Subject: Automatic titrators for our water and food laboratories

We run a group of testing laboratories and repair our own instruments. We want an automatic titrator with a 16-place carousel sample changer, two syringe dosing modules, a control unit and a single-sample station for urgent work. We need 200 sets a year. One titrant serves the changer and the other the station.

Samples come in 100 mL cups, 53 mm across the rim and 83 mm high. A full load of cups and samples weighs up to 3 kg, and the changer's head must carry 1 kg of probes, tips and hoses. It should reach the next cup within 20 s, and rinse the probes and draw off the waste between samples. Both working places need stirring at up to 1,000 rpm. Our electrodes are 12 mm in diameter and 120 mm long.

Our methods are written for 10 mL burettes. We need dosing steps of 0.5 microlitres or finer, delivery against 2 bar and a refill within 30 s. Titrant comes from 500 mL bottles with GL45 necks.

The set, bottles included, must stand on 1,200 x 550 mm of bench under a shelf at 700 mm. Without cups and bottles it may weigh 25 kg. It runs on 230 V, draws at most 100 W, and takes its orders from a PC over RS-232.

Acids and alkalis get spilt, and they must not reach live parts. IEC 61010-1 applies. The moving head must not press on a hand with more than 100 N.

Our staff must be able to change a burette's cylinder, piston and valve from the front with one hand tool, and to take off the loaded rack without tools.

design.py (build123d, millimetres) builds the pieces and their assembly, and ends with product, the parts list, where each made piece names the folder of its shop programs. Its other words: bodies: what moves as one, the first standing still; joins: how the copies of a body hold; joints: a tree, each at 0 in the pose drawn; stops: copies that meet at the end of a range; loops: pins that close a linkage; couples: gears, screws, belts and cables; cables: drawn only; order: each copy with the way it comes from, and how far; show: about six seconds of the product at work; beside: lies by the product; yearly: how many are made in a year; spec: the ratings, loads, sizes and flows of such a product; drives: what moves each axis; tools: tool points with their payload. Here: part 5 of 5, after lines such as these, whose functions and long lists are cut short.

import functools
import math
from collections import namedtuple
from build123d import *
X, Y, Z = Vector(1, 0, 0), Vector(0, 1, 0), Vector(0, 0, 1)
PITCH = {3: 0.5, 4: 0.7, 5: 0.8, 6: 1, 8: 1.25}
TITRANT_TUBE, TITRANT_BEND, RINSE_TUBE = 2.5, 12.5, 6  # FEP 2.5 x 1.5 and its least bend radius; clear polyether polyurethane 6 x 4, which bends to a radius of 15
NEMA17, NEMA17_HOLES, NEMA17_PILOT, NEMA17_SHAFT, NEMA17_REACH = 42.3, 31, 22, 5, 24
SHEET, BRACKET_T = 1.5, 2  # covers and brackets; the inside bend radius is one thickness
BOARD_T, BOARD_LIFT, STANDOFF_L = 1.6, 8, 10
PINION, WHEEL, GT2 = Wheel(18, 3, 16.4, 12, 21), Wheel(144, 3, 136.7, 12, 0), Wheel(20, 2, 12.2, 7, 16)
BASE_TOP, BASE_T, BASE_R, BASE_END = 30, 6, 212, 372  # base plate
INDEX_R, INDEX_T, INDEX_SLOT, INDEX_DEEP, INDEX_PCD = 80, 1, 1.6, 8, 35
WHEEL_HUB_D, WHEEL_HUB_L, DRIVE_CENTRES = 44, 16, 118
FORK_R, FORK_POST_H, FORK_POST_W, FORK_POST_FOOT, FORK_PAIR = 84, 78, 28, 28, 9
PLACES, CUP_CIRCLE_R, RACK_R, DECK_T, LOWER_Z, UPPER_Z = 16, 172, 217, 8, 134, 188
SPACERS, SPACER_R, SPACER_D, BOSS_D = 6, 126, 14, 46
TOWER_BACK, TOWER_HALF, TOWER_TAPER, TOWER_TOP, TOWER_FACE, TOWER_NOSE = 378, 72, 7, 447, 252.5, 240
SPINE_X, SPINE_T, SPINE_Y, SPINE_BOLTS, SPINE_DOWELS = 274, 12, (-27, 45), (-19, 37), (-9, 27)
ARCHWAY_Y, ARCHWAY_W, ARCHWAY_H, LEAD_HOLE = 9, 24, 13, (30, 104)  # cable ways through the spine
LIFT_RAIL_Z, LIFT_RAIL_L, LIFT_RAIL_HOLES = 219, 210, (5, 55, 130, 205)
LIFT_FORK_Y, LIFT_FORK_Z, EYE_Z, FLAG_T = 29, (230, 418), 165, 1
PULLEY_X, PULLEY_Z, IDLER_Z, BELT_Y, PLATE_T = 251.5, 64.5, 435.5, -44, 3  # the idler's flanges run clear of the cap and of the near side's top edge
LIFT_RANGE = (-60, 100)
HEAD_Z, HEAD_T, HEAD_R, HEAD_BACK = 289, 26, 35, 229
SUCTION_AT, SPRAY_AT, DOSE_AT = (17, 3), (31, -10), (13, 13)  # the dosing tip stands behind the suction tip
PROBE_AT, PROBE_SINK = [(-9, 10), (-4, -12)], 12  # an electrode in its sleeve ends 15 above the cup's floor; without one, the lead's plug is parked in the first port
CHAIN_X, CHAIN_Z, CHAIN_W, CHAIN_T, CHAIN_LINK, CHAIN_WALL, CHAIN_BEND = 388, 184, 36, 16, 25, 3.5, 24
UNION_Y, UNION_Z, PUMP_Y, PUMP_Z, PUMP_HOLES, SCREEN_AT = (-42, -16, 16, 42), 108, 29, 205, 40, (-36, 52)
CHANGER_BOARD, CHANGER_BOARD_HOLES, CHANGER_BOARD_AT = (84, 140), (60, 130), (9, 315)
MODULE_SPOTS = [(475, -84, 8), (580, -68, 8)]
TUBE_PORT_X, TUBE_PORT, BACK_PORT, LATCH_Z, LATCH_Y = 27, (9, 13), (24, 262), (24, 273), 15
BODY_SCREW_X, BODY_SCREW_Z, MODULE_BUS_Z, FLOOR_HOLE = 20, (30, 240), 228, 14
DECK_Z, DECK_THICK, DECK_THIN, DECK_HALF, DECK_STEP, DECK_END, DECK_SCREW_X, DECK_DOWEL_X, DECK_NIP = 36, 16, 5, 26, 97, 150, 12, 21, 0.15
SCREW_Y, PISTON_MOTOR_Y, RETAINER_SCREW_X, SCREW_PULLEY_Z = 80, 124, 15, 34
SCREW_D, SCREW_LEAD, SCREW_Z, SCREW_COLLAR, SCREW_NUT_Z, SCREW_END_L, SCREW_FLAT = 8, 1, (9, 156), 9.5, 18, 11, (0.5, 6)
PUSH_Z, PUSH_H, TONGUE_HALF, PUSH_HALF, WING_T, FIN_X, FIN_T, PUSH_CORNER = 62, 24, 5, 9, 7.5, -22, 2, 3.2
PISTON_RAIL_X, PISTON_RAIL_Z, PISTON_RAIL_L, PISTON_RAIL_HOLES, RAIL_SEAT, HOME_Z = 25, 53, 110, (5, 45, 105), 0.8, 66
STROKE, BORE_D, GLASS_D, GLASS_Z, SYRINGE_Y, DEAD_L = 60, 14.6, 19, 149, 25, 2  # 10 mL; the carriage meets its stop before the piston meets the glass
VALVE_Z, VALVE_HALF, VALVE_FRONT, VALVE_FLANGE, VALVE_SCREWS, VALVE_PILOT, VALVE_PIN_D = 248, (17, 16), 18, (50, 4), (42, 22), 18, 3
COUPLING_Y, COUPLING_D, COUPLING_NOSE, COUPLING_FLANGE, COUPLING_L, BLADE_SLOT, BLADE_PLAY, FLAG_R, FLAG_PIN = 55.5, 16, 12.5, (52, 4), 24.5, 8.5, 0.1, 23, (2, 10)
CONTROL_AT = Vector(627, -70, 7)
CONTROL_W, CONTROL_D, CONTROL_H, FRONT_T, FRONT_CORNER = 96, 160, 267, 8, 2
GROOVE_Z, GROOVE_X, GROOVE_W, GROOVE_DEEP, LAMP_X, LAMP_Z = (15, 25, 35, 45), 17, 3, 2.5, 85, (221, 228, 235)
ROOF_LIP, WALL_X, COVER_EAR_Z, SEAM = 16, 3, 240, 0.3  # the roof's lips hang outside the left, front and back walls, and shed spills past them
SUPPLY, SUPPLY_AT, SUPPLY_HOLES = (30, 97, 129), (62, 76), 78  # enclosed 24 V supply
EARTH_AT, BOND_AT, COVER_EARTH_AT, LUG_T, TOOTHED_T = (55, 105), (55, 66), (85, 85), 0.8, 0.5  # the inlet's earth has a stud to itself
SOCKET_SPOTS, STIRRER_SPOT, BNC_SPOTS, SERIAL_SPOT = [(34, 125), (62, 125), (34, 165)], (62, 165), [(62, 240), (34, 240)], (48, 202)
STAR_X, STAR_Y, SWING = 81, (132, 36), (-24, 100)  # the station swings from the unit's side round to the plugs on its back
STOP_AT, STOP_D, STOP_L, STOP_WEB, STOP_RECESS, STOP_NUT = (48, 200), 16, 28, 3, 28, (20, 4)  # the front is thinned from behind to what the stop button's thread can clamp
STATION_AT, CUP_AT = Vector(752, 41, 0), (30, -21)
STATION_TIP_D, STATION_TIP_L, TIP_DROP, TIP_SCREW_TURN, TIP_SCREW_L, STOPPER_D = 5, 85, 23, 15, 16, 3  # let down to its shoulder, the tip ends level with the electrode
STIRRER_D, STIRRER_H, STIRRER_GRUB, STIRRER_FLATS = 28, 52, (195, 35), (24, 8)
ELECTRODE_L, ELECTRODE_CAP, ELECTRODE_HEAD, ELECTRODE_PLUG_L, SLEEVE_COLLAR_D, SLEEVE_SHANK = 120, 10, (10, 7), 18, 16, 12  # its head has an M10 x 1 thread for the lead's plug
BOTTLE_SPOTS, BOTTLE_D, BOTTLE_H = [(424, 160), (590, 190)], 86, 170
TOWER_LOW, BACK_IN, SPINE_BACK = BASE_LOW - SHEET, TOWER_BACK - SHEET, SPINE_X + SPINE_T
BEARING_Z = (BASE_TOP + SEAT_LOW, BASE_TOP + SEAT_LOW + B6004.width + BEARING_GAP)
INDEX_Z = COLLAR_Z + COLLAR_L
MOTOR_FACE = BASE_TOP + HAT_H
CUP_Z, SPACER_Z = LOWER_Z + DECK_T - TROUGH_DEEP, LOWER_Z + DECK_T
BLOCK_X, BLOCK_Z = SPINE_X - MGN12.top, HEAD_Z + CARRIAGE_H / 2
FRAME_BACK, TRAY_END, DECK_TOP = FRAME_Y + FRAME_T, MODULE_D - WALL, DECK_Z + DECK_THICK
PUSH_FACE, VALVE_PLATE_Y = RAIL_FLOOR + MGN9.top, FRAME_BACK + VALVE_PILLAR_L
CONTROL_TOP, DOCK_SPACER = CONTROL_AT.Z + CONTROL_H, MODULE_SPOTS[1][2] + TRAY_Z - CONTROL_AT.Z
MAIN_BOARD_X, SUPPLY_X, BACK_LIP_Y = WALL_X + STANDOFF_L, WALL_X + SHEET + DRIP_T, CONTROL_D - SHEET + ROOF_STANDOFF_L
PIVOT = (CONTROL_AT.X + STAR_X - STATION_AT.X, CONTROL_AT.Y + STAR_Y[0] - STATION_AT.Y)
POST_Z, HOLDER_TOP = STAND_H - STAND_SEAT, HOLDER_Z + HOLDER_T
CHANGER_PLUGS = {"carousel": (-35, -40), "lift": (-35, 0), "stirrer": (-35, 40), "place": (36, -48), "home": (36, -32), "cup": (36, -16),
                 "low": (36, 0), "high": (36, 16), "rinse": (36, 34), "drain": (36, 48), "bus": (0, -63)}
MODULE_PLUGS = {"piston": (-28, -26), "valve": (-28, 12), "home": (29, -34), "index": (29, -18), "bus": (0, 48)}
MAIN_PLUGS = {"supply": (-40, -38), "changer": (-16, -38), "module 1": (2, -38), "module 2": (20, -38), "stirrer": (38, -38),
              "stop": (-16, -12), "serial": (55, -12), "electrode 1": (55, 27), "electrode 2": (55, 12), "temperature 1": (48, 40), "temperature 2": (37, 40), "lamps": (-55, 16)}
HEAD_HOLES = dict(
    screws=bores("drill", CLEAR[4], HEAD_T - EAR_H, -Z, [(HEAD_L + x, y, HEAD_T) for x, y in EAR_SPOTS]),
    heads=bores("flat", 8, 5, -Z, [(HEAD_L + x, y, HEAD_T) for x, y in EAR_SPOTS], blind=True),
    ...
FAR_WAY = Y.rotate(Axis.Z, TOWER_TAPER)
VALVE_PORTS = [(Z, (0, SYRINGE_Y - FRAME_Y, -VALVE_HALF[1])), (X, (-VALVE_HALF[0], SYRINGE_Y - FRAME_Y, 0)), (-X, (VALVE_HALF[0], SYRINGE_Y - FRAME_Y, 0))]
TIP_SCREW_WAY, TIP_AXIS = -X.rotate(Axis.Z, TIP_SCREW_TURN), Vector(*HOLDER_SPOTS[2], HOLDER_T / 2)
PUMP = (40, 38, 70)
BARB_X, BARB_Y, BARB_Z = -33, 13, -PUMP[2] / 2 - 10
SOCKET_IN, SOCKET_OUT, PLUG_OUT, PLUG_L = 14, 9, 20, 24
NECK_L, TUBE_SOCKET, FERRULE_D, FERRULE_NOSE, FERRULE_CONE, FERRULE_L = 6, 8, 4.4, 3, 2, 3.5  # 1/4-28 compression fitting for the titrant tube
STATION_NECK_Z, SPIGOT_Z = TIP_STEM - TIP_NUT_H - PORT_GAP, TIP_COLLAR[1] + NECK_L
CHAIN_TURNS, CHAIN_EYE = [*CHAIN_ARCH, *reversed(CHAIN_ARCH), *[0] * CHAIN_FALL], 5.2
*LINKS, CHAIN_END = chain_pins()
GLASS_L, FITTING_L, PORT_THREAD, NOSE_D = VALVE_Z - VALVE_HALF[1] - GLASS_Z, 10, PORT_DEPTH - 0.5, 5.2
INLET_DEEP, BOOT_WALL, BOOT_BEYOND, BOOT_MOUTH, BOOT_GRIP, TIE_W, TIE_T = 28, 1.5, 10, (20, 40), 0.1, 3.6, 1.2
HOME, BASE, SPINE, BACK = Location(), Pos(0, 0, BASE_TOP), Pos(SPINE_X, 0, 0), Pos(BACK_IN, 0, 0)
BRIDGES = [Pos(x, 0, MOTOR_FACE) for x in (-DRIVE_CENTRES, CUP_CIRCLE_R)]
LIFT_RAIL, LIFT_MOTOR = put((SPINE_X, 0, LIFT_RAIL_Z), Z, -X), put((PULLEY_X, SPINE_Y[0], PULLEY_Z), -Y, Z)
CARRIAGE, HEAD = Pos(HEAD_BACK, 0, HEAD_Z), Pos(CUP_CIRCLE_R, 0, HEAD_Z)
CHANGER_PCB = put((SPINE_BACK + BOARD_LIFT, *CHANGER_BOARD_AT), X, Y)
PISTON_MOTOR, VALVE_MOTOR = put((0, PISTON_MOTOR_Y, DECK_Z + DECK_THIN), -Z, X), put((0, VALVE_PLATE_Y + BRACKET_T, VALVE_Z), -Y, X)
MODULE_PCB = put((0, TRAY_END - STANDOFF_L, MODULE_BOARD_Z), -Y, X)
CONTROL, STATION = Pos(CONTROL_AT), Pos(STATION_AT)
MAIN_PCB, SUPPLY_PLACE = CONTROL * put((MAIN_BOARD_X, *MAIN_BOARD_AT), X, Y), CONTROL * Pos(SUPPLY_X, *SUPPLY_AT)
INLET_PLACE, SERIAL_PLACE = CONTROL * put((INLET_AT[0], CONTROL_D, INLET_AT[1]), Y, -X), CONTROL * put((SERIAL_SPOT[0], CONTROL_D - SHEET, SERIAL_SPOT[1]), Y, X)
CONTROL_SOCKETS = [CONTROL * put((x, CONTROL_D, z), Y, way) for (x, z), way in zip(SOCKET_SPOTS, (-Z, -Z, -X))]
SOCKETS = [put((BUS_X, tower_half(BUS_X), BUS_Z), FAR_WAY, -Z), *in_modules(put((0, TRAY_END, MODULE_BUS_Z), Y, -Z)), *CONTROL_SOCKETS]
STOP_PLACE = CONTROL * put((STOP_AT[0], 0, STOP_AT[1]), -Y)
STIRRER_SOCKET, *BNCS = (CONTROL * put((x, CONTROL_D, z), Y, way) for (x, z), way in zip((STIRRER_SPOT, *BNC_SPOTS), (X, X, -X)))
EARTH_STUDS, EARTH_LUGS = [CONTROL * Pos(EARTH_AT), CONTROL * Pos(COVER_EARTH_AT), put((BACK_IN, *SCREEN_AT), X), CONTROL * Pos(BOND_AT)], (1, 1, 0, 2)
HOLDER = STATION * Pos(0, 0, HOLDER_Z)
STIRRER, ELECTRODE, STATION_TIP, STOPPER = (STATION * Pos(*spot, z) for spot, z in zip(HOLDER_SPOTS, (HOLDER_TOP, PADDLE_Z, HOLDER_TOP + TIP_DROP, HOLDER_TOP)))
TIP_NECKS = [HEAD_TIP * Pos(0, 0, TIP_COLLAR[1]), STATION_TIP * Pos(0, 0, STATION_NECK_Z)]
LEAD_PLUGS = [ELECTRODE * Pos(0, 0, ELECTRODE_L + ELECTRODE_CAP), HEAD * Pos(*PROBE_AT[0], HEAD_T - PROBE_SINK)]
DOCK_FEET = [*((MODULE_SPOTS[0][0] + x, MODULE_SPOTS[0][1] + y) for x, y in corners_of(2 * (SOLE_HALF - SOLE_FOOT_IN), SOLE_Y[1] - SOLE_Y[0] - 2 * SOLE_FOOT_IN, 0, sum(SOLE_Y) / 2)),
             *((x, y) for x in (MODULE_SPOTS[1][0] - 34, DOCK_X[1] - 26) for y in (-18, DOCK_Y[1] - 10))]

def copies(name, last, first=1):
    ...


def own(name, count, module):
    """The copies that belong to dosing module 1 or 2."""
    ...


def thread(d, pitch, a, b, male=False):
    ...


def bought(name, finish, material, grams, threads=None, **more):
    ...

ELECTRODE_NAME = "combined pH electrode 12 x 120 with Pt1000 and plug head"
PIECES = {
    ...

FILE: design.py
    "Electrode": bought(ELECTRODE_NAME, "clear", "glass", 22),
    "Electrode cap": bought(ELECTRODE_NAME, "white plastic", "PP", 4, [thread(ELECTRODE_HEAD[0], 1, (0, 0, ELECTRODE_CAP), (0, 0, ELECTRODE_CAP + ELECTRODE_HEAD[1]), True)]),
    "Reagent bottle": bought("reagent bottle 500 mL, GL45, amber", "#4a1d06 plastic", "glass", 290, [thread(45, 4, (0, 0, BOTTLE_H), (0, 0, BOTTLE_H - 20), True)]),
    "Bottle cap": bought("GL45 cap with tube port and vent", "#1f3f9e plastic", "PP", 16, [thread(45, 4, (0, 0, -20), (0, 0, 0))])}

MODULES = (1, 2)
GLASS_CUPS, STIR_BARS = copies("Glass cup", PLACES - 1), copies("Stir bar", PLACES - 1)
BODIES = {
    "frame": ["Base plate-1"],
    "carousel": ["Spindle-1", *copies("Spindle bearing inner ring", 2), "Wave spring-1", *copies("Spindle washer", 2), "Spindle end screw with thread lock-1", "Key-1", "Index disc-1", *copies("Index screw with thread lock", 2),
                 "Carousel pulley-1", "Hub-1", "Drive pin-1", "V-ring-1", "Hub nut-1", "Lower deck-1", *copies("Rack spacer", SPACERS), "Rack boss-1", "Centre dish-1", "Upper deck-1",
                 *copies("Rack screw", 2 * SPACERS), "Number ring-1", "Rack knob-1", "Knob insert-1", *GLASS_CUPS, "Rinse cup-1", *STIR_BARS],
    "carousel rotor": ["Carousel motor rotor-1", "Carousel motor pulley-1", "Changer set screw with thread lock-1"],
    "magnetic stirrer": ["Stirrer motor rotor-1", "Magnet rotor-1", *copies("Stirrer magnet", 2), "Changer set screw with thread lock-2"],
    "lift": ["Lift carriage-1", "Lift rail block-1", "Lift flag-1", *copies("Carriage screw", 4), "Belt clamp-1", *copies("Clamp screw", 2), "Head-1", *copies("Head screw with thread lock", 2), "Gallery plug-1",
             "Union insert-1", "Spray union-1", "Spray union collar-1", "Suction tip-1", "Suction tip nut-1", "Head dosing tip-1", "Tip ferrule-1", "Head tip nut-1",
             "Electrode lead plug-2", "Chain moving end-1", *copies("Chain top screw", 2)],
    "lift pulley": ["Lift gearmotor shaft-1", "Lift pulley-1", "Changer set screw with thread lock-3"],
    "idler": ["Idler pulley-1"],
    "star knob": ["Star knob-1"],
    "swing": ["Swing arm-1", "Station rod-1", "Station foot-1", *copies("Rod screw with thread lock", 2), "Rod key pin-1", "Stop collar-1", "Collar set screw-1"],
    "holder": ["Holder-1", "Rod key pin-2", "Holder insert-1", "Holder thumb screw-1", "Tip thumb screw-1", "Port stopper-1", "Rod stirrer motor-1",
               "Electrode sleeve-1", "Electrode-1", "Electrode cap-1", "Electrode lead plug-1"],
    "station tip": ["Station dosing tip-1", "Tip ferrule-2", "Station tip nut-1"],
    "paddle": ["Rod stirrer shaft-1", "Paddle-1"]}
JOINS = [
    ["Circlip-1", "Bearing housing-1", "snap"], ["Drive pin-1", "Hub-1", "press"], ["V-ring-1", "Hub-1", "press"], ["Spindle bearing inner ring-2", "Spindle-1", "press"],
    *[[magnet, "Magnet rotor-1", "glue"] for magnet in copies("Stirrer magnet", 2)],
    ["Rack boss-1", "Lower deck-1", "glue"], ["Number ring-1", "Upper deck-1", "glue"],
    *[[cup_, "Lower deck-1", "rests"] for cup_ in (*GLASS_CUPS, "Rinse cup-1")], *[[bar, cup_, "rests"] for bar, cup_ in zip(STIR_BARS, GLASS_CUPS)],
    *[[part, "Fork bracket-1", "press"] for part in copies("Fork press nut", 4)], *[[clip, "Base plate-1", "glue"] for clip in copies("Cable clip", 3)],
    *[[pin, "Base plate-1", "press"] for pin in copies("Spine dowel", 2)],
    *[[f"Side press nut-{k + 1}", "Tower near side-1" if k < 5 else "Tower far side-1", "press"] for k in range(10)],
    *[[part, "Tower back-1", "press"] for part in (*copies("Back press nut", 2), "Earth stud-3")],  # the stud is a terminal for the user's earthing lead
    *[[f"Dock foot-{k + 1}", "Module foot plate-1" if k < 4 else "Dock plate-1", "glue"] for k in range(len(DOCK_FEET))],
    *[[part, "Control chassis-1", "press"] for part in (*copies("Control press nut M4", 2), *copies("Control press nut M3", 2), *copies("Control standoff", 4), *copies("Roof standoff", 2), "Earth stud-1", "Earth stud-4")],
    *[[part, "Control cover-1", "press"] for part in (*copies("Control press nut M4", 4, 3), *copies("Control press nut M3", 5, 3), *copies("Control press nut M6", 2), "Earth stud-2")],
    ["Knob insert-1", "Rack knob-1", "press"], ["Union insert-1", "Head-1", "press"], ["Holder insert-1", "Holder-1", "press"], *[[part, "Control front-1", "press"] for part in copies("Front insert", 4)],  # melted in
    *[[part, "Control front-1", "glue"] for part in copies("Lamp", 3)], ["Inlet boot-1", "Mains inlet-1", "press"], ["Boot cable tie-1", "Inlet boot-1", "tie"],
    ["Rod key pin-1", "Station foot-1", "press"], ["Rod key pin-2", "Holder-1", "press"], ["Port stopper-1", "Holder-1", "press"],
    ["Electrode sleeve-1", "Holder-1", "rests"], ["Electrode cap-1", "Electrode sleeve-1", "rests"], ["Electrode lead plug-2", "Head-1", "rests"]]


def hinge(name, at, axis, on="frame", **more):
    return {"name": name, "type": "hinge", "on": on, "moves": name, "at": Vector(at), "axis": axis, **more}


def slide(name, at, span, on="frame", **more):
    return {"name": name, "type": "slide", "on": on, "moves": name, "at": Vector(at), "axis": Z, "range": span, **more}


HOLDER_RISE, SWING_AT = CONTROL_TOP - HOLDER_TOP, STATION_AT + (*PIVOT, CONTROL_TOP)
JOINTS = [
    hinge("carousel", (0, 0, BEARING_Z[1]), Z, after={"lift": LIFT_RANGE[1]}), hinge("carousel rotor", BRIDGES[0].position, Z), hinge("magnetic stirrer", BRIDGES[1].position, Z),
    slide("lift", (BLOCK_X, 0, BLOCK_Z), LIFT_RANGE), hinge("lift pulley", LIFT_MOTOR.position, Y), hinge("idler", (PULLEY_X, BELT_Y, IDLER_Z), Y),
    hinge("star knob", SWING_AT, Z, type="screw", pitch=PITCH[6], range=(0, 6 * 360), comes_out=True),
    hinge("swing", SWING_AT, Z, range=SWING, after={"star knob": 360}, holds_by=["Star knob-1", "Swing arm-1"]),
    slide("holder", HOLDER.position, (0, HOLDER_RISE), "swing", holds_by=["Holder thumb screw-1", "Station rod-1"]), hinge("paddle", STIRRER.position, Z, on="holder"),
    slide("station tip", STATION_TIP.position, (-TIP_DROP, STATION_TIP_L - TIP_DROP), "holder", holds_by=["Tip thumb screw-1", "Station dosing tip-1"], comes_out=True)]
COUPLES = [
    {"follows": "carousel rotor", "drive": "carousel", "ratio": WHEEL.teeth / PINION.teeth, "between": ["Carousel motor pulley-1", "Carousel pulley-1"], "belt": "Carousel belt-1"},
    {"follows": "lift pulley", "drive": "lift", "ratio": 360 / (GT2.teeth * GT2.pitch), "between": ["Lift pulley-1", "Belt clamp-1"], "belt": "Lift belt-1"},
    {"follows": "idler", "drive": "lift pulley", "between": ["Idler pulley-1", "Lift pulley-1"], "belt": "Lift belt-1"}]
DRIVES = [
    {"joint": "carousel", "by": ["Carousel motor stator-1", "Carousel motor rotor-1"], "rated": 2, "peak": 3, "speed": 20},
    {"joint": "lift", "by": ["Lift gearmotor-1", "Lift gearmotor shaft-1"], "rated": 40, "peak": 60, "speed": 25},
    {"joint": "magnetic stirrer", "by": ["Stirrer motor stator-1", "Stirrer motor rotor-1"], "rated": 0.02, "peak": 0.05, "speed": 6600},
    {"joint": "paddle", "by": ["Rod stirrer motor-1", "Rod stirrer shaft-1"], "rated": 0.01, "peak": 0.02, "speed": 6600}]
for k in range(len(LINKS)):  # the links that bend as the head rises and falls
    BODIES[f"chain link {k + 1}"] = [f"Chain link-{k + 1}"]
    JOINTS.append(hinge(f"chain link {k + 1}", LINKS[k].position, -Y, f"chain link {k}" if k else "frame", limp=True, range=(-CHAIN_BEND - CHAIN_TURNS[k], CHAIN_BEND - CHAIN_TURNS[k])))
for m, spot in zip(MODULES, map(Vector, MODULE_SPOTS)):
    BODIES[f"piston {m}"] = [f"Push carriage-{m}", f"Piston rail block-{m}", *own("Push screw", 4, m), f"Lead nut-{m}", *own("Nut screw", 2, m), f"Piston rod-{m}", *own("Piston O-ring", 2, m),
                             f"Piston jacket-{m}", f"Piston thumb screw-{m}"]
    BODIES[f"lead screw {m}"] = [f"Lead screw-{m}", *own("Screw bearing inner ring", 2, m), f"Screw spacer-{m}", f"Screw pulley-{m}", f"Bearing nut-{m}", f"Pulley set screw with thread lock-{2 * m}"]
    BODIES[f"piston rotor {m}"] = [f"Piston motor rotor-{m}", f"Piston motor pulley-{m}", f"Pulley set screw with thread lock-{2 * m - 1}"]
    BODIES[f"valve {m}"] = [f"Valve gearmotor shaft-{m}", f"Valve coupling-{m}", f"Coupling set screw with thread lock-{m}", f"Valve flag pin-{m}", f"Syringe valve rotor-{m}"]
    JOINS += [[f"Piston jacket-{m}", f"Piston rod-{m}", "snap"],  # pushed on hot over the greased O-rings; its lip closes behind the core's head as it cools in a sizing sleeve
              [f"Valve flag pin-{m}", f"Valve coupling-{m}", "press"], *[[pin, f"Drive frame-{m}", "press"] for pin in own("Deck dowel", 2, m)], [f"Window-{m}", f"Hood-{m}", "glue"],
              *[[magnet, f"Hood-{m}", "glue"] for magnet in own("Hood magnet", 2, m)],
              *[[magnet, post, "magnet"] for magnet, post in zip(own("Hood magnet", 2, m), own("Latch pillar", 2, m))],
              *[[part, f"Module tray-{m}", "press"] for part in (*own("Tray press nut M4", 6, m), *own("Tab press nut", 4, m), *own("Tray press nut M3", 4, m), *own("Tray standoff", 4, m))]]
    JOINTS += [slide(f"piston {m}", spot + (PISTON_RAIL_X, PUSH_FACE, PUSH_Z), (0, STROKE)), hinge(f"lead screw {m}", spot + (0, SCREW_Y, DECK_TOP), Z),
               hinge(f"piston rotor {m}", spot + PISTON_MOTOR.position, Z), hinge(f"valve {m}", spot + VALVE_MOTOR.position, -Y, range=(0, 90))]
    COUPLES += [{"follows": f"lead screw {m}", "drive": f"piston {m}", "ratio": -360 / SCREW_LEAD, "between": [f"Lead screw-{m}", f"Lead nut-{m}"]},
                {"follows": f"piston rotor {m}", "drive": f"lead screw {m}", "between": [f"Piston motor pulley-{m}", f"Screw pulley-{m}"], "belt": f"Piston belt-{m}"}]
    DRIVES += [{"joint": f"piston {m}", "by": [f"Piston motor stator-{m}", f"Piston motor rotor-{m}"], "rated": 150, "peak": 250, "speed": 3},
               {"joint": f"valve {m}", "by": [f"Valve gearmotor-{m}", f"Valve gearmotor shaft-{m}"], "rated": 0.4, "peak": 0.6, "speed": 120}]

def step(names, way=None, travel=40, **more):
    names = [names] if isinstance(names, str) else names
    return {"put": names, **({"from": way, "travel": travel} if way is not None else {}), **more}


def group(name, steps, way=None, travel=40, **more):
    return [{"group": name, "steps": steps}, step(f"@{name}", way, travel, **more)]


def bearing(name, k):
    return [f"{name} outer ring-{k}", f"{name} inner ring-{k}"]


def module_order(m):
    one = lambda name: f"{name}-{m}"
    both_sides = lambda name, count, right=X: [step(own(name, count, m)[:count // 2], -right), step(own(name, count, m)[count // 2:], right)]
    return [
        step(one("Drive frame")), step(one("Piston rail"), Y), step(own("Piston rail screw", 3, m), Y), step(one("Piston rail block"), Z, 240),
        step(one("Piston home switch"), Y), step(own("Home fork screw", 2, m), Y), step(one("Push carriage"), Y, 90), step(own("Push screw", 4, m), Y, 60),
        *group(f"piston drive {m}", [
            step(one("Drive deck")), *[step(bearing("Screw bearing", k), Z) for k in (2 * m - 1, 2 * m)], step(one("Bearing retainer"), Z), step(own("Retainer screw", 2, m), Z),
            step(one("Lead screw"), Z, 60), step(one("Screw spacer"), -Z), step(one("Screw pulley"), -Z), step(one("Bearing nut"), -Z),
            step([one("Piston motor stator"), one("Piston motor rotor")], Z), step(own("Piston motor screw with thread lock", 4, m), -Z), step(one("Piston motor pulley"), -Z),
            step(own("Pulley set screw with thread lock", 2, m), X), step(one("Piston belt"), in_place="wound")], -Z, 160),
        step(own("Deck dowel", 2, m), -Y), step(own("Deck screw", 2, m), -Y), step(one("Lead nut"), Z, 220), step(own("Nut screw", 2, m), Z, 210),
        *group(f"burette {m}", [
            step([one("Syringe valve"), one("Syringe valve rotor")]),
            *[step(seal, -way) for seal, (way, _) in zip(own("Port washer", 3, m), VALVE_PORTS)], step([f"Tube fitting-{2 * m - 1}"], -X), step([f"Tube fitting-{2 * m}"], X), step(one("Glass cylinder"), -Z),
            *group(f"plunger {m}", [step(one("Piston rod")), *[step(seal, Z) for seal in own("Piston O-ring", 2, m)], step(one("Piston jacket"), Z)], -Z)], -Y, 60),
        step(own("Valve screw", 4, m), -Y, 60), step(one("Piston thumb screw"), -Z, 90), step(own("Latch pillar", 2, m), -Y),
        step(one("Valve home switch"), Y), step(own("Valve fork screw", 2, m), Y), step(own("Valve motor pillar", 4, m), Y),
        *group(f"valve motor {m}", [
            step(one("Valve motor plate")), step([one("Valve gearmotor"), one("Valve gearmotor shaft")], Y), step(own("Valve motor screw with thread lock", 4, m), -Y),
            *group(f"coupling {m}", [step(one("Valve coupling")), step(one("Valve flag pin"), -Y)], -Y), step(one("Coupling set screw with thread lock"), X)], Y),
        step(own("Valve plate screw", 4, m), Y, 80),
        *group(f"tray {m}", [
            step(one("Module tray")), step(own("Tray press nut M4", 6, m)[:2], Y), step(own("Tray press nut M4", 6, m)[2:], Z), step(own("Tray press nut M3", 4, m), -Y), step(own("Tray standoff", 4, m), Y),
            *both_sides("Tab press nut", 4, -X),
            step(one("Module board"), -Y), step(own("Module board screw", 4, m), -Y), step(f"Bus socket-{m + 1}", Y), step(f"Socket nut-{m + 1}", -Y)], path=[(0, 2, -4), (120, 0, 0)]),
        step(own("Tray screw", 2, m), -Y, 60), *both_sides("Frame stay", 2), *both_sides("Stay frame screw", 4), *both_sides("Stay tab screw", 4),
        step(one("Module body"), Y, 150), step(own("Body screw", 4, m), Y),
        *group(f"front {m}", [step(one("Hood")), step(one("Window"), Y, 60), step(own("Hood magnet", 2, m), Y, 60)], -Y, 60)]


def earth_order(k, way=Z):
    """A stud with its lugs between a toothed washer and a spring washer."""
    first = sum(EARTH_LUGS[:k - 1]) + 1
    stack = [f"Earth toothed washer-{k}", *copies("Earth lug", first + EARTH_LUGS[k - 1] - 1, first), f"Earth spring washer-{k}", f"Earth nut-{k}"]
    return [step(f"Earth stud-{k}", -way), *[step(name, way) for name in stack]]


ORDER = [  # the four belts are closed loops, laid over their pulleys with the slots run in and then tensioned
    step("Base plate-1"), step(copies("Changer foot", 5), -Z), step(copies("Spine dowel", 2), Z), step(copies("Cable clip", 3), Z),
    *group("spindle", [step("Bearing housing-1"), step(bearing("Spindle bearing", 1), Z, 70), step("Bearing sleeve-1", Z, 60),
                       *group("spindle with bearing", [step("Spindle-1"), step(bearing("Spindle bearing", 2), -Z, 60)], Z, 70),  # the upper bearing is pressed on by its inner ring, then slides into the housing
                       step("Circlip-1", Z, 100), step("Wave spring-1", -Z), step("Spindle washer-1", -Z), step("Spindle end screw with thread lock-1", -Z), step("Key-1", X)], Z),
    step(copies("Housing screw", 4), Z, 150),
    *group("index wheel", [step("Carousel pulley-1"), step("Index disc-1", -Z), step(copies("Index screw with thread lock", 2), -Z)], Z, 90),
    *group("carousel drive", [step("Motor bracket-1"), step(["Carousel motor stator-1", "Carousel motor rotor-1"], -Z, 90), step(copies("Bridge screw with thread lock", 4), Z),
                              step("Carousel motor pulley-1", Z), step("Changer set screw with thread lock-1", X)], Z, 140),
    *group("stirrer drive", [step("Motor bracket-2"), step(["Stirrer motor stator-1", "Stirrer motor rotor-1"], -Z, 90), step(copies("Bridge screw with thread lock", 8, 5), Z),
                             step("Magnet rotor-1", Z), step("Changer set screw with thread lock-2", X), step(copies("Stirrer magnet", 2), Z)], Z, 140),
    *group("index forks", [step("Fork bracket-1"), step(copies("Fork press nut", 4), Y), step(copies("Carousel home switch", 2), -Y), step(copies("Index fork screw", 4), -Y)], Y, 140),
    step(copies("Bracket screw with thread lock", 10), Z, 150), step("Carousel belt-1", in_place="wound"), step(copies("Drum pillar", 4), Z, 150),
    step("Drum cover-1", Z, 170), step(copies("Drum washer", 4), Z, 70), step(copies("Drum screw", 4), Z, 70),
    *group("hub", [step("Hub-1"), step("Drive pin-1", Z), step("V-ring-1", -Z)], Z, 70), step("Spindle washer-2", Z), step("Hub nut-1", Z),
    *group("lift drive", [
        step("Spine-1"), step("Lift rail-1", -X), step(copies("Lift rail screw", len(LIFT_RAIL_HOLES)), -X), step("Lift rail block-1", Z, 180), step(copies("Lift buffer", 2), -X), step(copies("Buffer screw with thread lock", 2), -X),
        step(copies("Lift limit switch", 2), -X), step(copies("Lift fork screw", 4), -X), step("Cup sensor-1", -X, 50), step("Cup sensor nut-1", X), step(copies("Cover pillar", 4), -X),
        *group("lift motor", [step("Lift motor plate-1"), step(["Lift gearmotor-1", "Lift gearmotor shaft-1"], Y), step(copies("Lift motor screw with thread lock", 4), -Y), step("Lift pulley-1", -Y), step("Changer set screw with thread lock-3", Z)], -X, 70),
        *group("lift idler", [step("Idler plate-1"), step(["Idler stud-1", "Idler pulley-1"], -Y), step("Idler nut-1", Y)], -Y), step(copies("Plate screw", 4), -Y), step("Lift belt-1", in_place="wound"),
        step("Lift flag-1", -X, 60), step("Lift carriage-1", -X, 60), step(copies("Carriage screw", 4), -X, 70), step("Belt clamp-1", path=[(4, 0, 0), (0, -40, 0)]), step(copies("Clamp screw", 2), -X, 50),
        step(copies("Board pillar", 4), X), step("Changer board-1", X), step(copies("Changer board screw", 4), X)], Z, 150),
    step(copies("Spine bolt", 2), -Z),
    *group("near side", [step("Tower near side-1"), step(copies("Side press nut", 5), -X)], -Y, 100),
    *group("far side", [step("Tower far side-1"), step(copies("Side press nut", 10, 6), -X), step("Bus socket-1", FAR_WAY), step("Socket nut-1", -FAR_WAY)], Y, 100), step(copies("Side screw", 4), -Z),
    step("Tower step-1", path=[(0, 0, 40), (-120, 0, 0)]), step(copies("Face screw", 4), -X),
    *group("back panel", [step("Tower back-1"), step(copies("Back press nut", 2), -X), step(copies("Pump", 2), -X), step(copies("Pump screw", 4), X),
                          step([*copies("Tube union", 4), *copies("Tube union collar", 4)], X), step(copies("Union nut", 4), -X), *earth_order(3, X)], X, 60),
    step("Tower cap-1", Z), step(copies("Back screw", 10), X),
    *group("rack", [step("Lower deck-1"), step(copies("Rack spacer", SPACERS), Z), step(copies("Rack screw", SPACERS), -Z), step("Rack boss-1", Z, 60), step("Centre dish-1", Z), step("Upper deck-1", Z),
                    step(copies("Rack screw", 2 * SPACERS, SPACERS + 1), Z), step("Number ring-1", Z)], path=[(0, 0, 40), (-440, 0, 0)]),
    *group("knob", [step("Rack knob-1"), step("Knob insert-1", -Z)], Z, 50), step([*GLASS_CUPS, "Rinse cup-1"], Z, 90), step(STIR_BARS, Z, 90),
    *group("head", [step("Head-1"), step("Gallery plug-1", X), step("Union insert-1", Z), step(["Spray union-1", "Spray union collar-1"], Z), step(["Suction tip-1", "Head dosing tip-1"], Z, 120)], Z, 260),
    step(copies("Head screw with thread lock", 2), Z, 160), step("Electrode lead plug-2", Z),
    *[step(link, in_place="opened") for link in ("Chain fixed end-1", *copies("Chain link", len(LINKS)), "Chain moving end-1")], step(copies("Chain top screw", 2), Z, 60), step(copies("Chain back screw", 2), X),
    *group("free module", [step("Module foot plate-1"), step(copies("Dock foot", 4), -Z), step(own("Dock spacer", 4, 1), Z), *group("first module", module_order(1), Z, 300), step(own("Module dock screw", 4, 1), -Z)], Z, 320),
    *group("titrator", [
        step("Dock plate-1"), step(copies("Dock foot", 8, 5), -Z),
        *group("control unit", [
            step("Control chassis-1"), step(copies("Control press nut M4", 2), Z), step(copies("Control press nut M3", 2), -Y), step(copies("Control standoff", 4), -X), step(copies("Roof standoff", 2), -Y),
            *earth_order(1), *earth_order(4),
            *group("front panel", [step("Control front-1"), step([*copies("Front insert", 4), *copies("Lamp", 3)], Y)], -Y), step(copies("Front screw", 4), Y),
            step("Mains inlet-1", Y), step(copies("Inlet screw", 2), Y), step("Inlet boot-1", -Y), step("Boot cable tie-1", -Y),
            step("Serial socket-1", -Y), step(copies("Serial jack post", 2), Y),
            step([*copies("Bus socket", 6, 4), "Stirrer socket-1", *copies("Electrode socket", 2)], Y), step([*copies("Socket nut", 6, 4), "Stirrer socket nut-1", *copies("Electrode socket nut", 2)], -Y),
            step("Drip cover-1", path=[(0, 3, 0), (110, 0, 0)]), step("Power supply-1", X, 110), step(copies("Supply screw", 2), -X), step("Main board-1", X, 100), step(copies("Main board screw", 4), X, 100),
            step("Stop button-1", -Y), step("Stop button nut-1", Y),  # its body would bar the main board's way
            *group("control cover", [step("Control cover-1"), step(copies("Control press nut M4", 4, 3), Z), step(copies("Control press nut M3", 5, 3), -Y), step(copies("Control press nut M6", 2), -Z),
                                     *earth_order(2)], path=[(0, 0, ROOF_LIP), (110, 0, 0)]),
            step(copies("Cover screw", 5), Y)], Z),
        step(copies("Control dock screw", 4), -Z), step(own("Dock spacer", 4, 2), Z), *group("docked module", module_order(2), Z, 300), step(own("Module dock screw", 4, 2), -Z),
        *group("station", [
            step("Station foot-1"), step("Rod key pin-1", -X), step("Station rod-1", Z), step("Rod screw with thread lock-1", -Z), step("Stop collar-1", Z, 210), step("Collar set screw-1", Y),
            *group("probe holder", [
                step("Holder-1"), step("Rod key pin-2", -X), step("Holder insert-1", Y), step(["Rod stirrer motor-1", "Rod stirrer shaft-1"], Z), step("Paddle-1", -Z), step("Port stopper-1", Z, 70),
                step("Electrode sleeve-1", Z, 70), step(["Electrode-1", "Electrode cap-1"], Z, 150), step("Electrode lead plug-1", Z), step("Station dosing tip-1", Z, 130), step("Tip thumb screw-1", -TIP_SCREW_WAY)], Z, 270),
            step("Holder thumb screw-1", Y), step("Swing arm-1", Z), step("Rod screw with thread lock-2", Z)], X, 120),
        step(["Star knob-1", "Spare star knob-1"], Z)], Z, 320),
    step("Bus plug-1", FAR_WAY, 20), step([*copies("Bus plug", 6, 2), "Stirrer plug-1", *copies("Electrode plug", 2)], Y),
    step(copies("Tip ferrule", 2), Z), step(["Suction tip nut-1", "Head tip nut-1", "Station tip nut-1"], Z),  # with the tubes
    step(copies("Reagent bottle", 2), Z, 320), step(copies("Bottle cap", 2), Z)]

# Electrics
#   Mains 100-240 V: IEC inlet with two-pole switch and T2A fuse in the live core -> supply; earth to a stud of its own on the chassis, and from a second stud to the supply and the cover.
#     The inlet's terminals lie in a boot, the supply's under a drip cover.
#     The switch on the back cuts everything; the stop button on the front cuts the 24 V to every drive. Each board's watchdog disables its drivers when the bus falls silent.
#   24 V, 4.5 A from the supply -> main board -> stop button -> three fused bus sockets (24 V, 0 V, RS-485 A and B): changer 1.6 A, each module 0.7 A.
#     The button's first contact feeds the changer, its second both modules and the rod stirrer, 1.55 A. The main board's own controller stays on.
#     It reads the 24 V behind both contacts; when either fails, it opens the rod stirrer's switch and drops all orders, so that nothing restarts on the button's release.
#   5 V, 0.5 A and 3.3 V, 0.2 A: made on each board from 24 V, for its sensors and its controller. Isolated 5 V, 30 mA: two electrode amplifiers, the Pt1000s' reference and a 16-bit converter.
#   Changer board: carousel motor 1.5 A, lift motor 0.27 A and stirrer motor 0.7 A, each on a TMC2226 driver (2.8 A peak) and a four-core lead;
#     rinse and drain pump 0.2 A on low-side switches, two cores each; place and home fork, cup sensor, low and high fork on inputs, three cores each.
#     The lift driver's 0.82 ohm sense resistors allow no more, whatever the firmware asks: 0.13 N m x 0.27 x 14 x 0.8 on the pulley's 6.37 mm is the peak of 60 N.
#     The carousel turns only while the high fork sees the lift.
#   Module board: piston motor 0.4 A and valve motor 0.67 A on like drivers, four cores each; piston and valve home fork on inputs, three cores each.
#     The piston driver's 0.56 ohm sense resistors allow no more, whatever the firmware asks: 0.13 N m stalls the greased screw at the peak of 250 N (friction 0.08; 156 N at 0.15).
#     That is 15 bar at most, under the valve's 20, and 14 N m on the rail block, which bears 18.6.
#   Main board: rod stirrer 0.15 A on a low-side switch with its encoder input, by an M8 plug; three lamps; RS-232 to the computer;
#     two guarded electrode inputs, each with a Pt1000 input, by leads of one coaxial and two plain cores: the first to the single station, the second through the chain to the head.
#   Plugs, all JST and keyed; no lead fits a header of another pin-out on its board. Changer and module boards: bus VH 4, motors XH 4, pumps XH 2, sensors PH 3.
#     Main board: supply VH 2, stop button VH 4, bus XH 4, rod stirrer PH 4, serial port PH 3, Pt1000 PH 2.
#   No axis has a brake: without current, the lift motor's detent should hold about 20 N through its gearbox against the 14 N of head and payload, which must be tested; the pistons' screws lock themselves.
# Liquids
#   Titrant: bottle -> valve -> cylinder -> valve -> tip; the first module serves the head, the second the single station.
#     Each tube stands 8 deep in its tip's socket, where a cap nut and a cone ferrule seal and grip it. The drain tube is nipped on the suction tip's spigot by a cap nut.
#   Rinse: the user's water canister on the second union -> pump -> first union -> chain -> gallery -> four jets, onto both probes and both tips.
#   Drain: suction tip -> chain -> fourth union -> pump -> third union, to the user's waste canister.
MOTOR_LEAD, SENSOR_LEAD, WIRE, BUS_CABLE, ELECTRODE_LEAD = 3.2, 2.4, 2, 5, 3.5
BUS_LOOP = 30  # a bus lead bends above its VH plug, which stands 16.5 high
BLACK_LEAD, GREY_LEAD, WHITE_TUBE = "black rubber", "grey plastic", "white plastic"
POLES = ((-1.25, "red plastic"), (1.25, BLACK_LEAD))


def route(d, corners, body="frame", slack=False):
    """Points along straight runs from corner to corner. A laid lead bends at a little over three diameters, a titrant tube at its least radius, a slack one as widely as its runs allow."""
    corners = [Vector(corner) for corner in corners]
    runs = [b - a for a, b in zip(corners, corners[1:])]
    ways = [run.normalized() for run in runs]
    bend, widest = TITRANT_BEND if d == TITRANT_TUBE else 3.3 * d, 16.5 * d
    least = [0, *(bend * math.tan(math.radians(a.get_angle(b) / 2)) for a, b in zip(ways, ways[1:])), 0]
    spare = [0.96 * run.length / (a + b or 1) for run, a, b in zip(runs, least, least[1:])]
    points = [(corners[0], ways[0])]
    for k in range(1, len(runs)):
        early = least[k] * (min(max(min(spare[k - 1], spare[k]), 1), widest / bend) if slack else 1)
        points += [(corners[k] - ways[k - 1] * early, ways[k - 1]), (corners[k] + ways[k] * early, ways[k])]
    return [[body, at, way] for at, way in (*points, (corners[-1], ways[-1]))]


def lead(d, finish, *corners, place=HOME, then=(), slack=False):
    return {"d": d, "finish": finish, "through": [*route(d, [(place * Pos(corner)).position for corner in corners], slack=slack), *then]}


def to_plug(board, spot, out):
    """The last two corners of a lead: out above a board's plug, then down onto it."""
    return [(board * Pos(Vector(spot) + Z * (BOARD_T + high))).position for high in (out, 0)]


def changer_lead(d, name, out, *corners):
    return lead(d, BLACK_LEAD if d == MOTOR_LEAD else GREY_LEAD, *corners, *to_plug(CHANGER_PCB, CHANGER_PLUGS[name], out))


def drum_lead(d, name, lane, out, *corners):
    """From the drum, along the base plate through the spine's archway and up to the changer board."""
    riser = CHANGER_PCB.position.X + BOARD_T + out
    return changer_lead(d, name, out, *corners, (riser, lane, FLOOR_RUN), (riser, CHANGER_BOARD_AT[0] + CHANGER_PLUGS[name][0], 140))


def in_chain(lane):
    return [[f"chain link {k + 1}", (place * Pos(CHAIN_LINK / 2, 0, lane)).position, place.x_axis.direction] for k, place in enumerate(LINKS)]


def head_tube(d, finish, lane, start, end):
    """Up the cable chain in its own lane and on to a fitting on the head."""
    on_head = route(d, [(CHAIN_END.position.X, lane, CHAIN_END.position.Z), *end], "lift", slack=True)
    return lead(d, finish, *start, (CHAIN_X, lane, LINKS[0].position.Z - CHAIN_LINK / 2), then=in_chain(lane) + on_head)


def on_head(spot, high):
    return CUP_CIRCLE_R + spot[0], spot[1], HEAD_Z + HEAD_T + high


def plug_end(socket, on=0):
    return (socket * Pos(PLUG_L + on, 0, PLUG_OUT)).position


def inner_end(socket, on=0):
    return (socket * Pos(0, 0, -SOCKET_IN - on)).position


def into_bottle(k, high):
    return (*BOTTLE_SPOTS[k], high), (*BOTTLE_SPOTS[k], 8)


FLOOR_RUN, INDEX_MID, BARB_END = BASE_TOP + 4, INDEX_Z + INDEX_T / 2, (BACK_IN + BARB_X, PUMP_Z + BARB_Z)
TIP_FLOORS = [neck * Pos(0, 0, NECK_L - TUBE_SOCKET) for neck in TIP_NECKS]
FITTING_END, TERMINAL_X, TERMINAL_Z, INLET_BACK = VALVE_HALF[0] + FITTING_L, SUPPLY_X + 18, SUPPLY_AT[1] + SUPPLY[2] / 2 - 7, CONTROL_D - INLET_DEEP
MAIN_LOCAL, LUG_Z, TITRANT_LANE, ELECTRODE_LANE = CONTROL.inverse() * MAIN_PCB, SHEET + TOOTHED_T + WIRE / 2, 8, 12
CABLES = [
    drum_lead(MOTOR_LEAD, "carousel", 2.5, 13, (NEMA17 / 2 - DRIVE_CENTRES, 0, 38), (-72, 0, 38), (-45, -52, FLOOR_RUN), (45, -52, FLOOR_RUN), (110, 2.5, FLOOR_RUN)),
    drum_lead(MOTOR_LEAD, "stirrer", 7, 21, (CUP_CIRCLE_R + 14, 7, MOTOR_FACE - 25), (CUP_CIRCLE_R + 14, 7, FLOOR_RUN)),
    *[drum_lead(SENSOR_LEAD, name, lane, out, (x, FORK_R, INDEX_MID), (x, FORK_R + 14 - x / 2, INDEX_MID), (x, FORK_R + 14 - x / 2, 48), (55 - x, FORK_R + 8, FLOOR_RUN), (130 - x, lane, FLOOR_RUN))
      for name, x, lane, out in (("place", FORK_PAIR / 2, 12, 11), ("home", -FORK_PAIR / 2, 15.5, 15))],
    changer_lead(MOTOR_LEAD, "lift", 17, (PULLEY_X + 10, LEAD_HOLE[0], PULLEY_Z + NEMA17 / 2), (PULLEY_X + 10, *LEAD_HOLE), (312.6, *LEAD_HOLE), (312.6, -22, 200)),
    changer_lead(SENSOR_LEAD, "cup", 19, (TOWER_FACE + 45, 0, EYE_Z), (314.6, 0, EYE_Z), (314.6, 45, 240)),
    *[changer_lead(SENSOR_LEAD, name, 23, (SPINE_X, LIFT_FORK_Y, z), (318.6, LIFT_FORK_Y, z)) for name, z in zip(("low", "high"), LIFT_FORK_Z)],
    *[lead(WIRE, finish, *[(BACK_IN - 21 + 2 * pole, side * PUMP_Y, z) for z in (PUMP_Z + PUMP[2] / 2, 270)], *to_plug(CHANGER_PCB, Vector(CHANGER_PLUGS[name]) + (0, pole), 60 + 2 * pole))
      for name, side in (("rinse", -1), ("drain", 1)) for pole, finish in POLES],
    changer_lead(MOTOR_LEAD, "bus", BUS_LOOP, inner_end(SOCKETS[0]), inner_end(SOCKETS[0], 26), (325.6, 9, 130)),
    *[lead(RINSE_TUBE, "clear", (BARB_END[0], y, BARB_END[1]), (BARB_END[0], y, UNION_Z), (TOWER_BACK - SOCKET_IN, y, UNION_Z)) for y in UNION_Y],
    head_tube(RINSE_TUBE, "clear", -5, [(TOWER_BACK + SOCKET_OUT, UNION_Y[0], UNION_Z), (412, UNION_Y[0], UNION_Z), (410, -7, 145), (CHAIN_X, -5, 172)],
              [(CHAIN_END.position.X, -5, 334), (192, -27, 326), (147, -24, 321), (147, -15, 368), on_head(SPRAY_AT, 53), on_head(SPRAY_AT, 12)]),
    head_tube(RINSE_TUBE, "clear", 3, [(TOWER_BACK + SOCKET_OUT, UNION_Y[3], UNION_Z), (412, UNION_Y[3], UNION_Z), (410, 5, 145), (CHAIN_X, 3, 172)],
              [(CHAIN_END.position.X, 3, 326), (180, -9, 321), (149, -5, 320), (149, 3, 363), on_head(SUCTION_AT, 48), on_head(SUCTION_AT, SPIGOT_Z)])]

for m, spot in zip(MODULES, MODULE_SPOTS):
    home_side = (FIN_X - 5.8, FRAME_BACK + 9, HOME_Z)
    CABLES += [lead(d, BLACK_LEAD if d == MOTOR_LEAD else GREY_LEAD, *corners, *to_plug(MODULE_PCB, MODULE_PLUGS[name], out), place=Pos(spot)) for d, name, out, corners in (
        (MOTOR_LEAD, "piston", 26, [(-14, PISTON_MOTOR_Y + 8, DECK_Z + DECK_THIN + 40)]),
        (MOTOR_LEAD, "valve", 20, [(-14, 138, VALVE_Z), (MODULE_PLUGS["valve"][0], 138, VALVE_Z)]),
        (SENSOR_LEAD, "index", 26, [*((x, FRAME_BACK + 7, VALVE_Z - FLAG_R - 3.7) for x in (3.2, 14)), (29, 100, 190)]),
        (SENSOR_LEAD, "home", 30, [home_side, (-37, *home_side[1:]), (-36, 100, 70), (-30, 108, 100)]),
        (MOTOR_LEAD, "bus", BUS_LOOP, [(0, TRAY_END - SOCKET_IN, MODULE_BUS_Z), (0, TRAY_END - STANDOFF_L - BOARD_T - BUS_LOOP, MODULE_BUS_Z)]))]


def from_valve(m, side):
    """A titrant tube's way out of its module: by the back of the first, by the crown of the second."""
    turn = FITTING_END + TITRANT_BEND + 0.5
    inside = [(37, 120, 255), (BACK_PORT[0], 145, BACK_PORT[1]), (BACK_PORT[0], 192, BACK_PORT[1])] if m == 1 else [(turn, SYRINGE_Y, 266), (TUBE_PORT_X, SYRINGE_Y, 280), (TUBE_PORT_X, SYRINGE_Y, 301)]
    return [Vector(MODULE_SPOTS[m - 1]) + (side * x, y, z) for x, y, z in [(FITTING_END, SYRINGE_Y, VALVE_Z), (turn, SYRINGE_Y, VALVE_Z), *inside]]


def on_holder(d, top, *corners, body="holder"):
    return route(d, [*corners, (*tuple(top.position)[:2], corners[-1][2]), top.position], body, slack=True)


CABLES += [
    lead(TITRANT_TUBE, WHITE_TUBE, *from_valve(1, -1), *into_bottle(0, 240), slack=True),
    head_tube(TITRANT_TUBE, WHITE_TUBE, TITRANT_LANE, [*from_valve(1, 1), (418, 108, 225), (415, TITRANT_LANE, 184), (CHAIN_X, TITRANT_LANE, 180)],
              [(CHAIN_END.position.X, TITRANT_LANE, 340), on_head(DOSE_AT, 33), TIP_FLOORS[0].position]),
    head_tube(ELECTRODE_LEAD, WHITE_TUBE, ELECTRODE_LANE, [plug_end(BNCS[1]), plug_end(BNCS[1], 14), (600, 140, 205), (432, 128, 205), (420, ELECTRODE_LANE, 174), (CHAIN_X, ELECTRODE_LANE, 174)],
              [(CHAIN_END.position.X, ELECTRODE_LANE, 330), (192, 26, 321), (140, 26, 319), (138, 12, 348), on_head(PROBE_AT[0], 33), on_head(PROBE_AT[0], ELECTRODE_PLUG_L - PROBE_SINK)]),
    lead(TITRANT_TUBE, WHITE_TUBE, *from_valve(2, -1), (600, -5, 312), (640, 20, 318), (664, 45, 318), (655, 80, 314), (620, 90, 304), (612, 140, 290), *into_bottle(1, 250), slack=True),
    lead(TITRANT_TUBE, WHITE_TUBE, *from_valve(2, 1), (640, -45, 300), (660, -15, 281), (642, 30, 278), (645, 125, 278), (720, 135, 230), slack=True,
         then=on_holder(TITRANT_TUBE, TIP_FLOORS[1], (790, 100, 120), (802, 50, 166), body="station tip")),
    lead(4, BLACK_LEAD, plug_end(STIRRER_SOCKET), plug_end(STIRRER_SOCKET, 14), then=on_holder(4, STIRRER * Pos(0, 0, STIRRER_H), (812, 88, 112), (826, 50, 190))),
    lead(ELECTRODE_LEAD, WHITE_TUBE, plug_end(BNCS[0]), plug_end(BNCS[0], 14), then=on_holder(ELECTRODE_LEAD, LEAD_PLUGS[0] * Pos(0, 0, ELECTRODE_PLUG_L), (780, 100, 150), (787, 70, 188))),
    lead(BUS_CABLE, BLACK_LEAD, plug_end(CONTROL_SOCKETS[0]), plug_end(CONTROL_SOCKETS[0], 105), (380, 110, 3), plug_end(SOCKETS[0], 43), plug_end(SOCKETS[0])),
    lead(BUS_CABLE, BLACK_LEAD, plug_end(CONTROL_SOCKETS[1]), plug_end(CONTROL_SOCKETS[1], 35), (650, 126, 3), (500, 120, 3), plug_end(SOCKETS[1], 130), plug_end(SOCKETS[1])),
    lead(BUS_CABLE, BLACK_LEAD, plug_end(CONTROL_SOCKETS[2]), plug_end(CONTROL_SOCKETS[2], 15), plug_end(SOCKETS[2], 39), plug_end(SOCKETS[2])),
    *[lead(WIRE, finish, (x, INLET_BACK, 66), (x, y, 66), (x, y, TERMINAL_Z), (TERMINAL_X, y, TERMINAL_Z), place=CONTROL) for finish, x, y in (("brown plastic", 46, 100), ("blue plastic", 58, 90))],
    *[lead(WIRE, "#8fb020 plastic", *corners, place=CONTROL) for corners in (
        [(EARTH_AT[0], INLET_BACK, 36), (EARTH_AT[0], 118, 36), (EARTH_AT[0], 118, LUG_Z), (EARTH_AT[0], EARTH_AT[1] + 4.5, LUG_Z)],
        [(BOND_AT[0], BOND_AT[1] + 4.5, LUG_Z), (BOND_AT[0], 80, LUG_Z), (BOND_AT[0], 80, TERMINAL_Z), (TERMINAL_X, 80, TERMINAL_Z)],
        [(BOND_AT[0] + 4.5, BOND_AT[1], LUG_Z + LUG_T), (72, BOND_AT[1], LUG_Z + LUG_T), (72, BOND_AT[1], 90), (COVER_EARTH_AT[0], 104, 90), (COVER_EARTH_AT[0], 104, LUG_Z), (COVER_EARTH_AT[0], COVER_EARTH_AT[1] + 4.5, LUG_Z)])],
    *[lead(WIRE, finish, (TERMINAL_X, y, TERMINAL_Z), (40, y, TERMINAL_Z), (60, y, TERMINAL_Z - 12), *to_plug(MAIN_LOCAL, (MAIN_PLUGS["supply"][0] + pole, MAIN_PLUGS["supply"][1]), 45), place=CONTROL)
      for finish, y, pole in (("red plastic", 30, -2), (BLACK_LEAD, 40, 2))],  # with a drip loop outside the cover
    *[lead(MOTOR_LEAD, GREY_LEAD, inner_end(socket), inner_end(socket, on), *to_plug(MAIN_PCB, MAIN_PLUGS[name], out))
      for name, socket, on, out in zip(("module 1", "module 2", "stirrer"), (*CONTROL_SOCKETS[1:], STIRRER_SOCKET), (20, 12, 12), (47, 19, 47))],
    lead(MOTOR_LEAD, GREY_LEAD, *(inner_end(CONTROL_SOCKETS[0], on) for on in (0, 14)), CONTROL_AT + (47, 122, 160), *to_plug(MAIN_PCB, MAIN_PLUGS["changer"], 33)),  # over the drip cover
    lead(SENSOR_LEAD, GREY_LEAD, (SERIAL_PLACE * Pos(0, 0, -5)).position, *to_plug(MAIN_PCB, MAIN_PLUGS["serial"], 33)),
    lead(MOTOR_LEAD, GREY_LEAD, (STOP_PLACE * Pos(0, 0, -STOP_L)).position, *to_plug(MAIN_PCB, MAIN_PLUGS["stop"], STOP_AT[0] - MAIN_BOARD_X - BOARD_T)),
    *[lead(d, finish, inner_end(socket), *to_plug(MAIN_PCB, MAIN_PLUGS[f"{name} {k + 1}"], BNC_SPOTS[k][0] - MAIN_BOARD_X - BOARD_T))
      for k, socket in enumerate(BNCS) for d, finish, name in ((SENSOR_LEAD, BLACK_LEAD, "electrode"), (WIRE, GREY_LEAD, "temperature"))],
    *[lead(1.2, finish, (LAMP_X + pole, FRONT_T, z), *to_plug(MAIN_LOCAL, Vector(MAIN_PLUGS["lamps"]) + (0, 5 * k - 5 + pole), LAMP_X + pole - MAIN_BOARD_X - BOARD_T), place=CONTROL)
      for k, z in enumerate(LAMP_Z) for pole, finish in POLES]]

product = {
    "name": "Automatic titrator with 16-place carousel sample changer and two syringe dosing modules",
    "yearly": 200,
    "pieces": PIECES,
    "bodies": BODIES,
    "joins": JOINS,
    "joints": JOINTS,
    "stops": [{"joint": "holder", "at": 0, "between": ["Holder-1", "Stop collar-1"]}, {"joint": "holder", "at": HOLDER_RISE, "between": ["Holder-1", "Swing arm-1"]},
              {"joint": "station tip", "at": -TIP_DROP, "between": ["Station dosing tip-1", "Holder-1"]}],
    "couples": COUPLES,
    "drives": DRIVES,
    "tools": [{"on": "Head-1", "at": (CUP_CIRCLE_R, 0, HEAD_Z), "payload_kg": 1}, {"on": "Lower deck-1", "at": (0, 0, SPACER_Z), "payload_kg": 3}],
    "loops": [{"between": [f"chain link {len(LINKS)}", "lift"], "at": CHAIN_END.position, "axis": Y}],
    "beside": [*copies("Reagent bottle", 2), *copies("Bottle cap", 2)],
    "cables": CABLES,
    "order": ORDER,
    "show": [{"move": {"lift": LIFT_RANGE[0], "station tip": -TIP_DROP, "valve 1": 90, "valve 2": 90}, "seconds": 1},
             {"move": {"piston 1": STROKE, "piston 2": STROKE, "magnetic stirrer": 1440, "paddle": 1440}, "seconds": 1.5},
             {"move": {"lift": LIFT_RANGE[1], "valve 1": 0, "valve 2": 0}, "seconds": 1.2},
             {"move": {"carousel": 90, "piston 1": 0, "piston 2": 0}, "seconds": 1.5},
             {"move": {"lift": LIFT_RANGE[0]}, "seconds": 1.2}],
    "spec": {"grams": 21500, "volts": 230, "watts": 100,
             "work": [{"drive": f"piston {m}", "by": "motor", "out": f"piston {m}", "travel": STROKE, "newtons": 92, "rated": 150} for m in MODULES],
             "flows": [{"of": "water", "bar": 2, "in": Vector(spot) + (0, SYRINGE_Y, VALVE_Z - VALVE_HALF[1] - 3), "out": Vector(spot) + (side * (FITTING_END - 3), SYRINGE_Y, VALVE_Z),
                        "open": {f"valve {m}": 45 + 45 * side}, "shut": {f"valve {m}": 45 - 45 * side}, "bore": 1} for m, spot in zip(MODULES, MODULE_SPOTS) for side in (-1, 1)]
             + [{"of": "water", "bar": 1, "in": on_head(SPRAY_AT, 2), "out": HEAD.position + bore.at + bore.way * 2.5, "bore": 1} for bore in HEAD_HOLES["nozzles"]]},
}
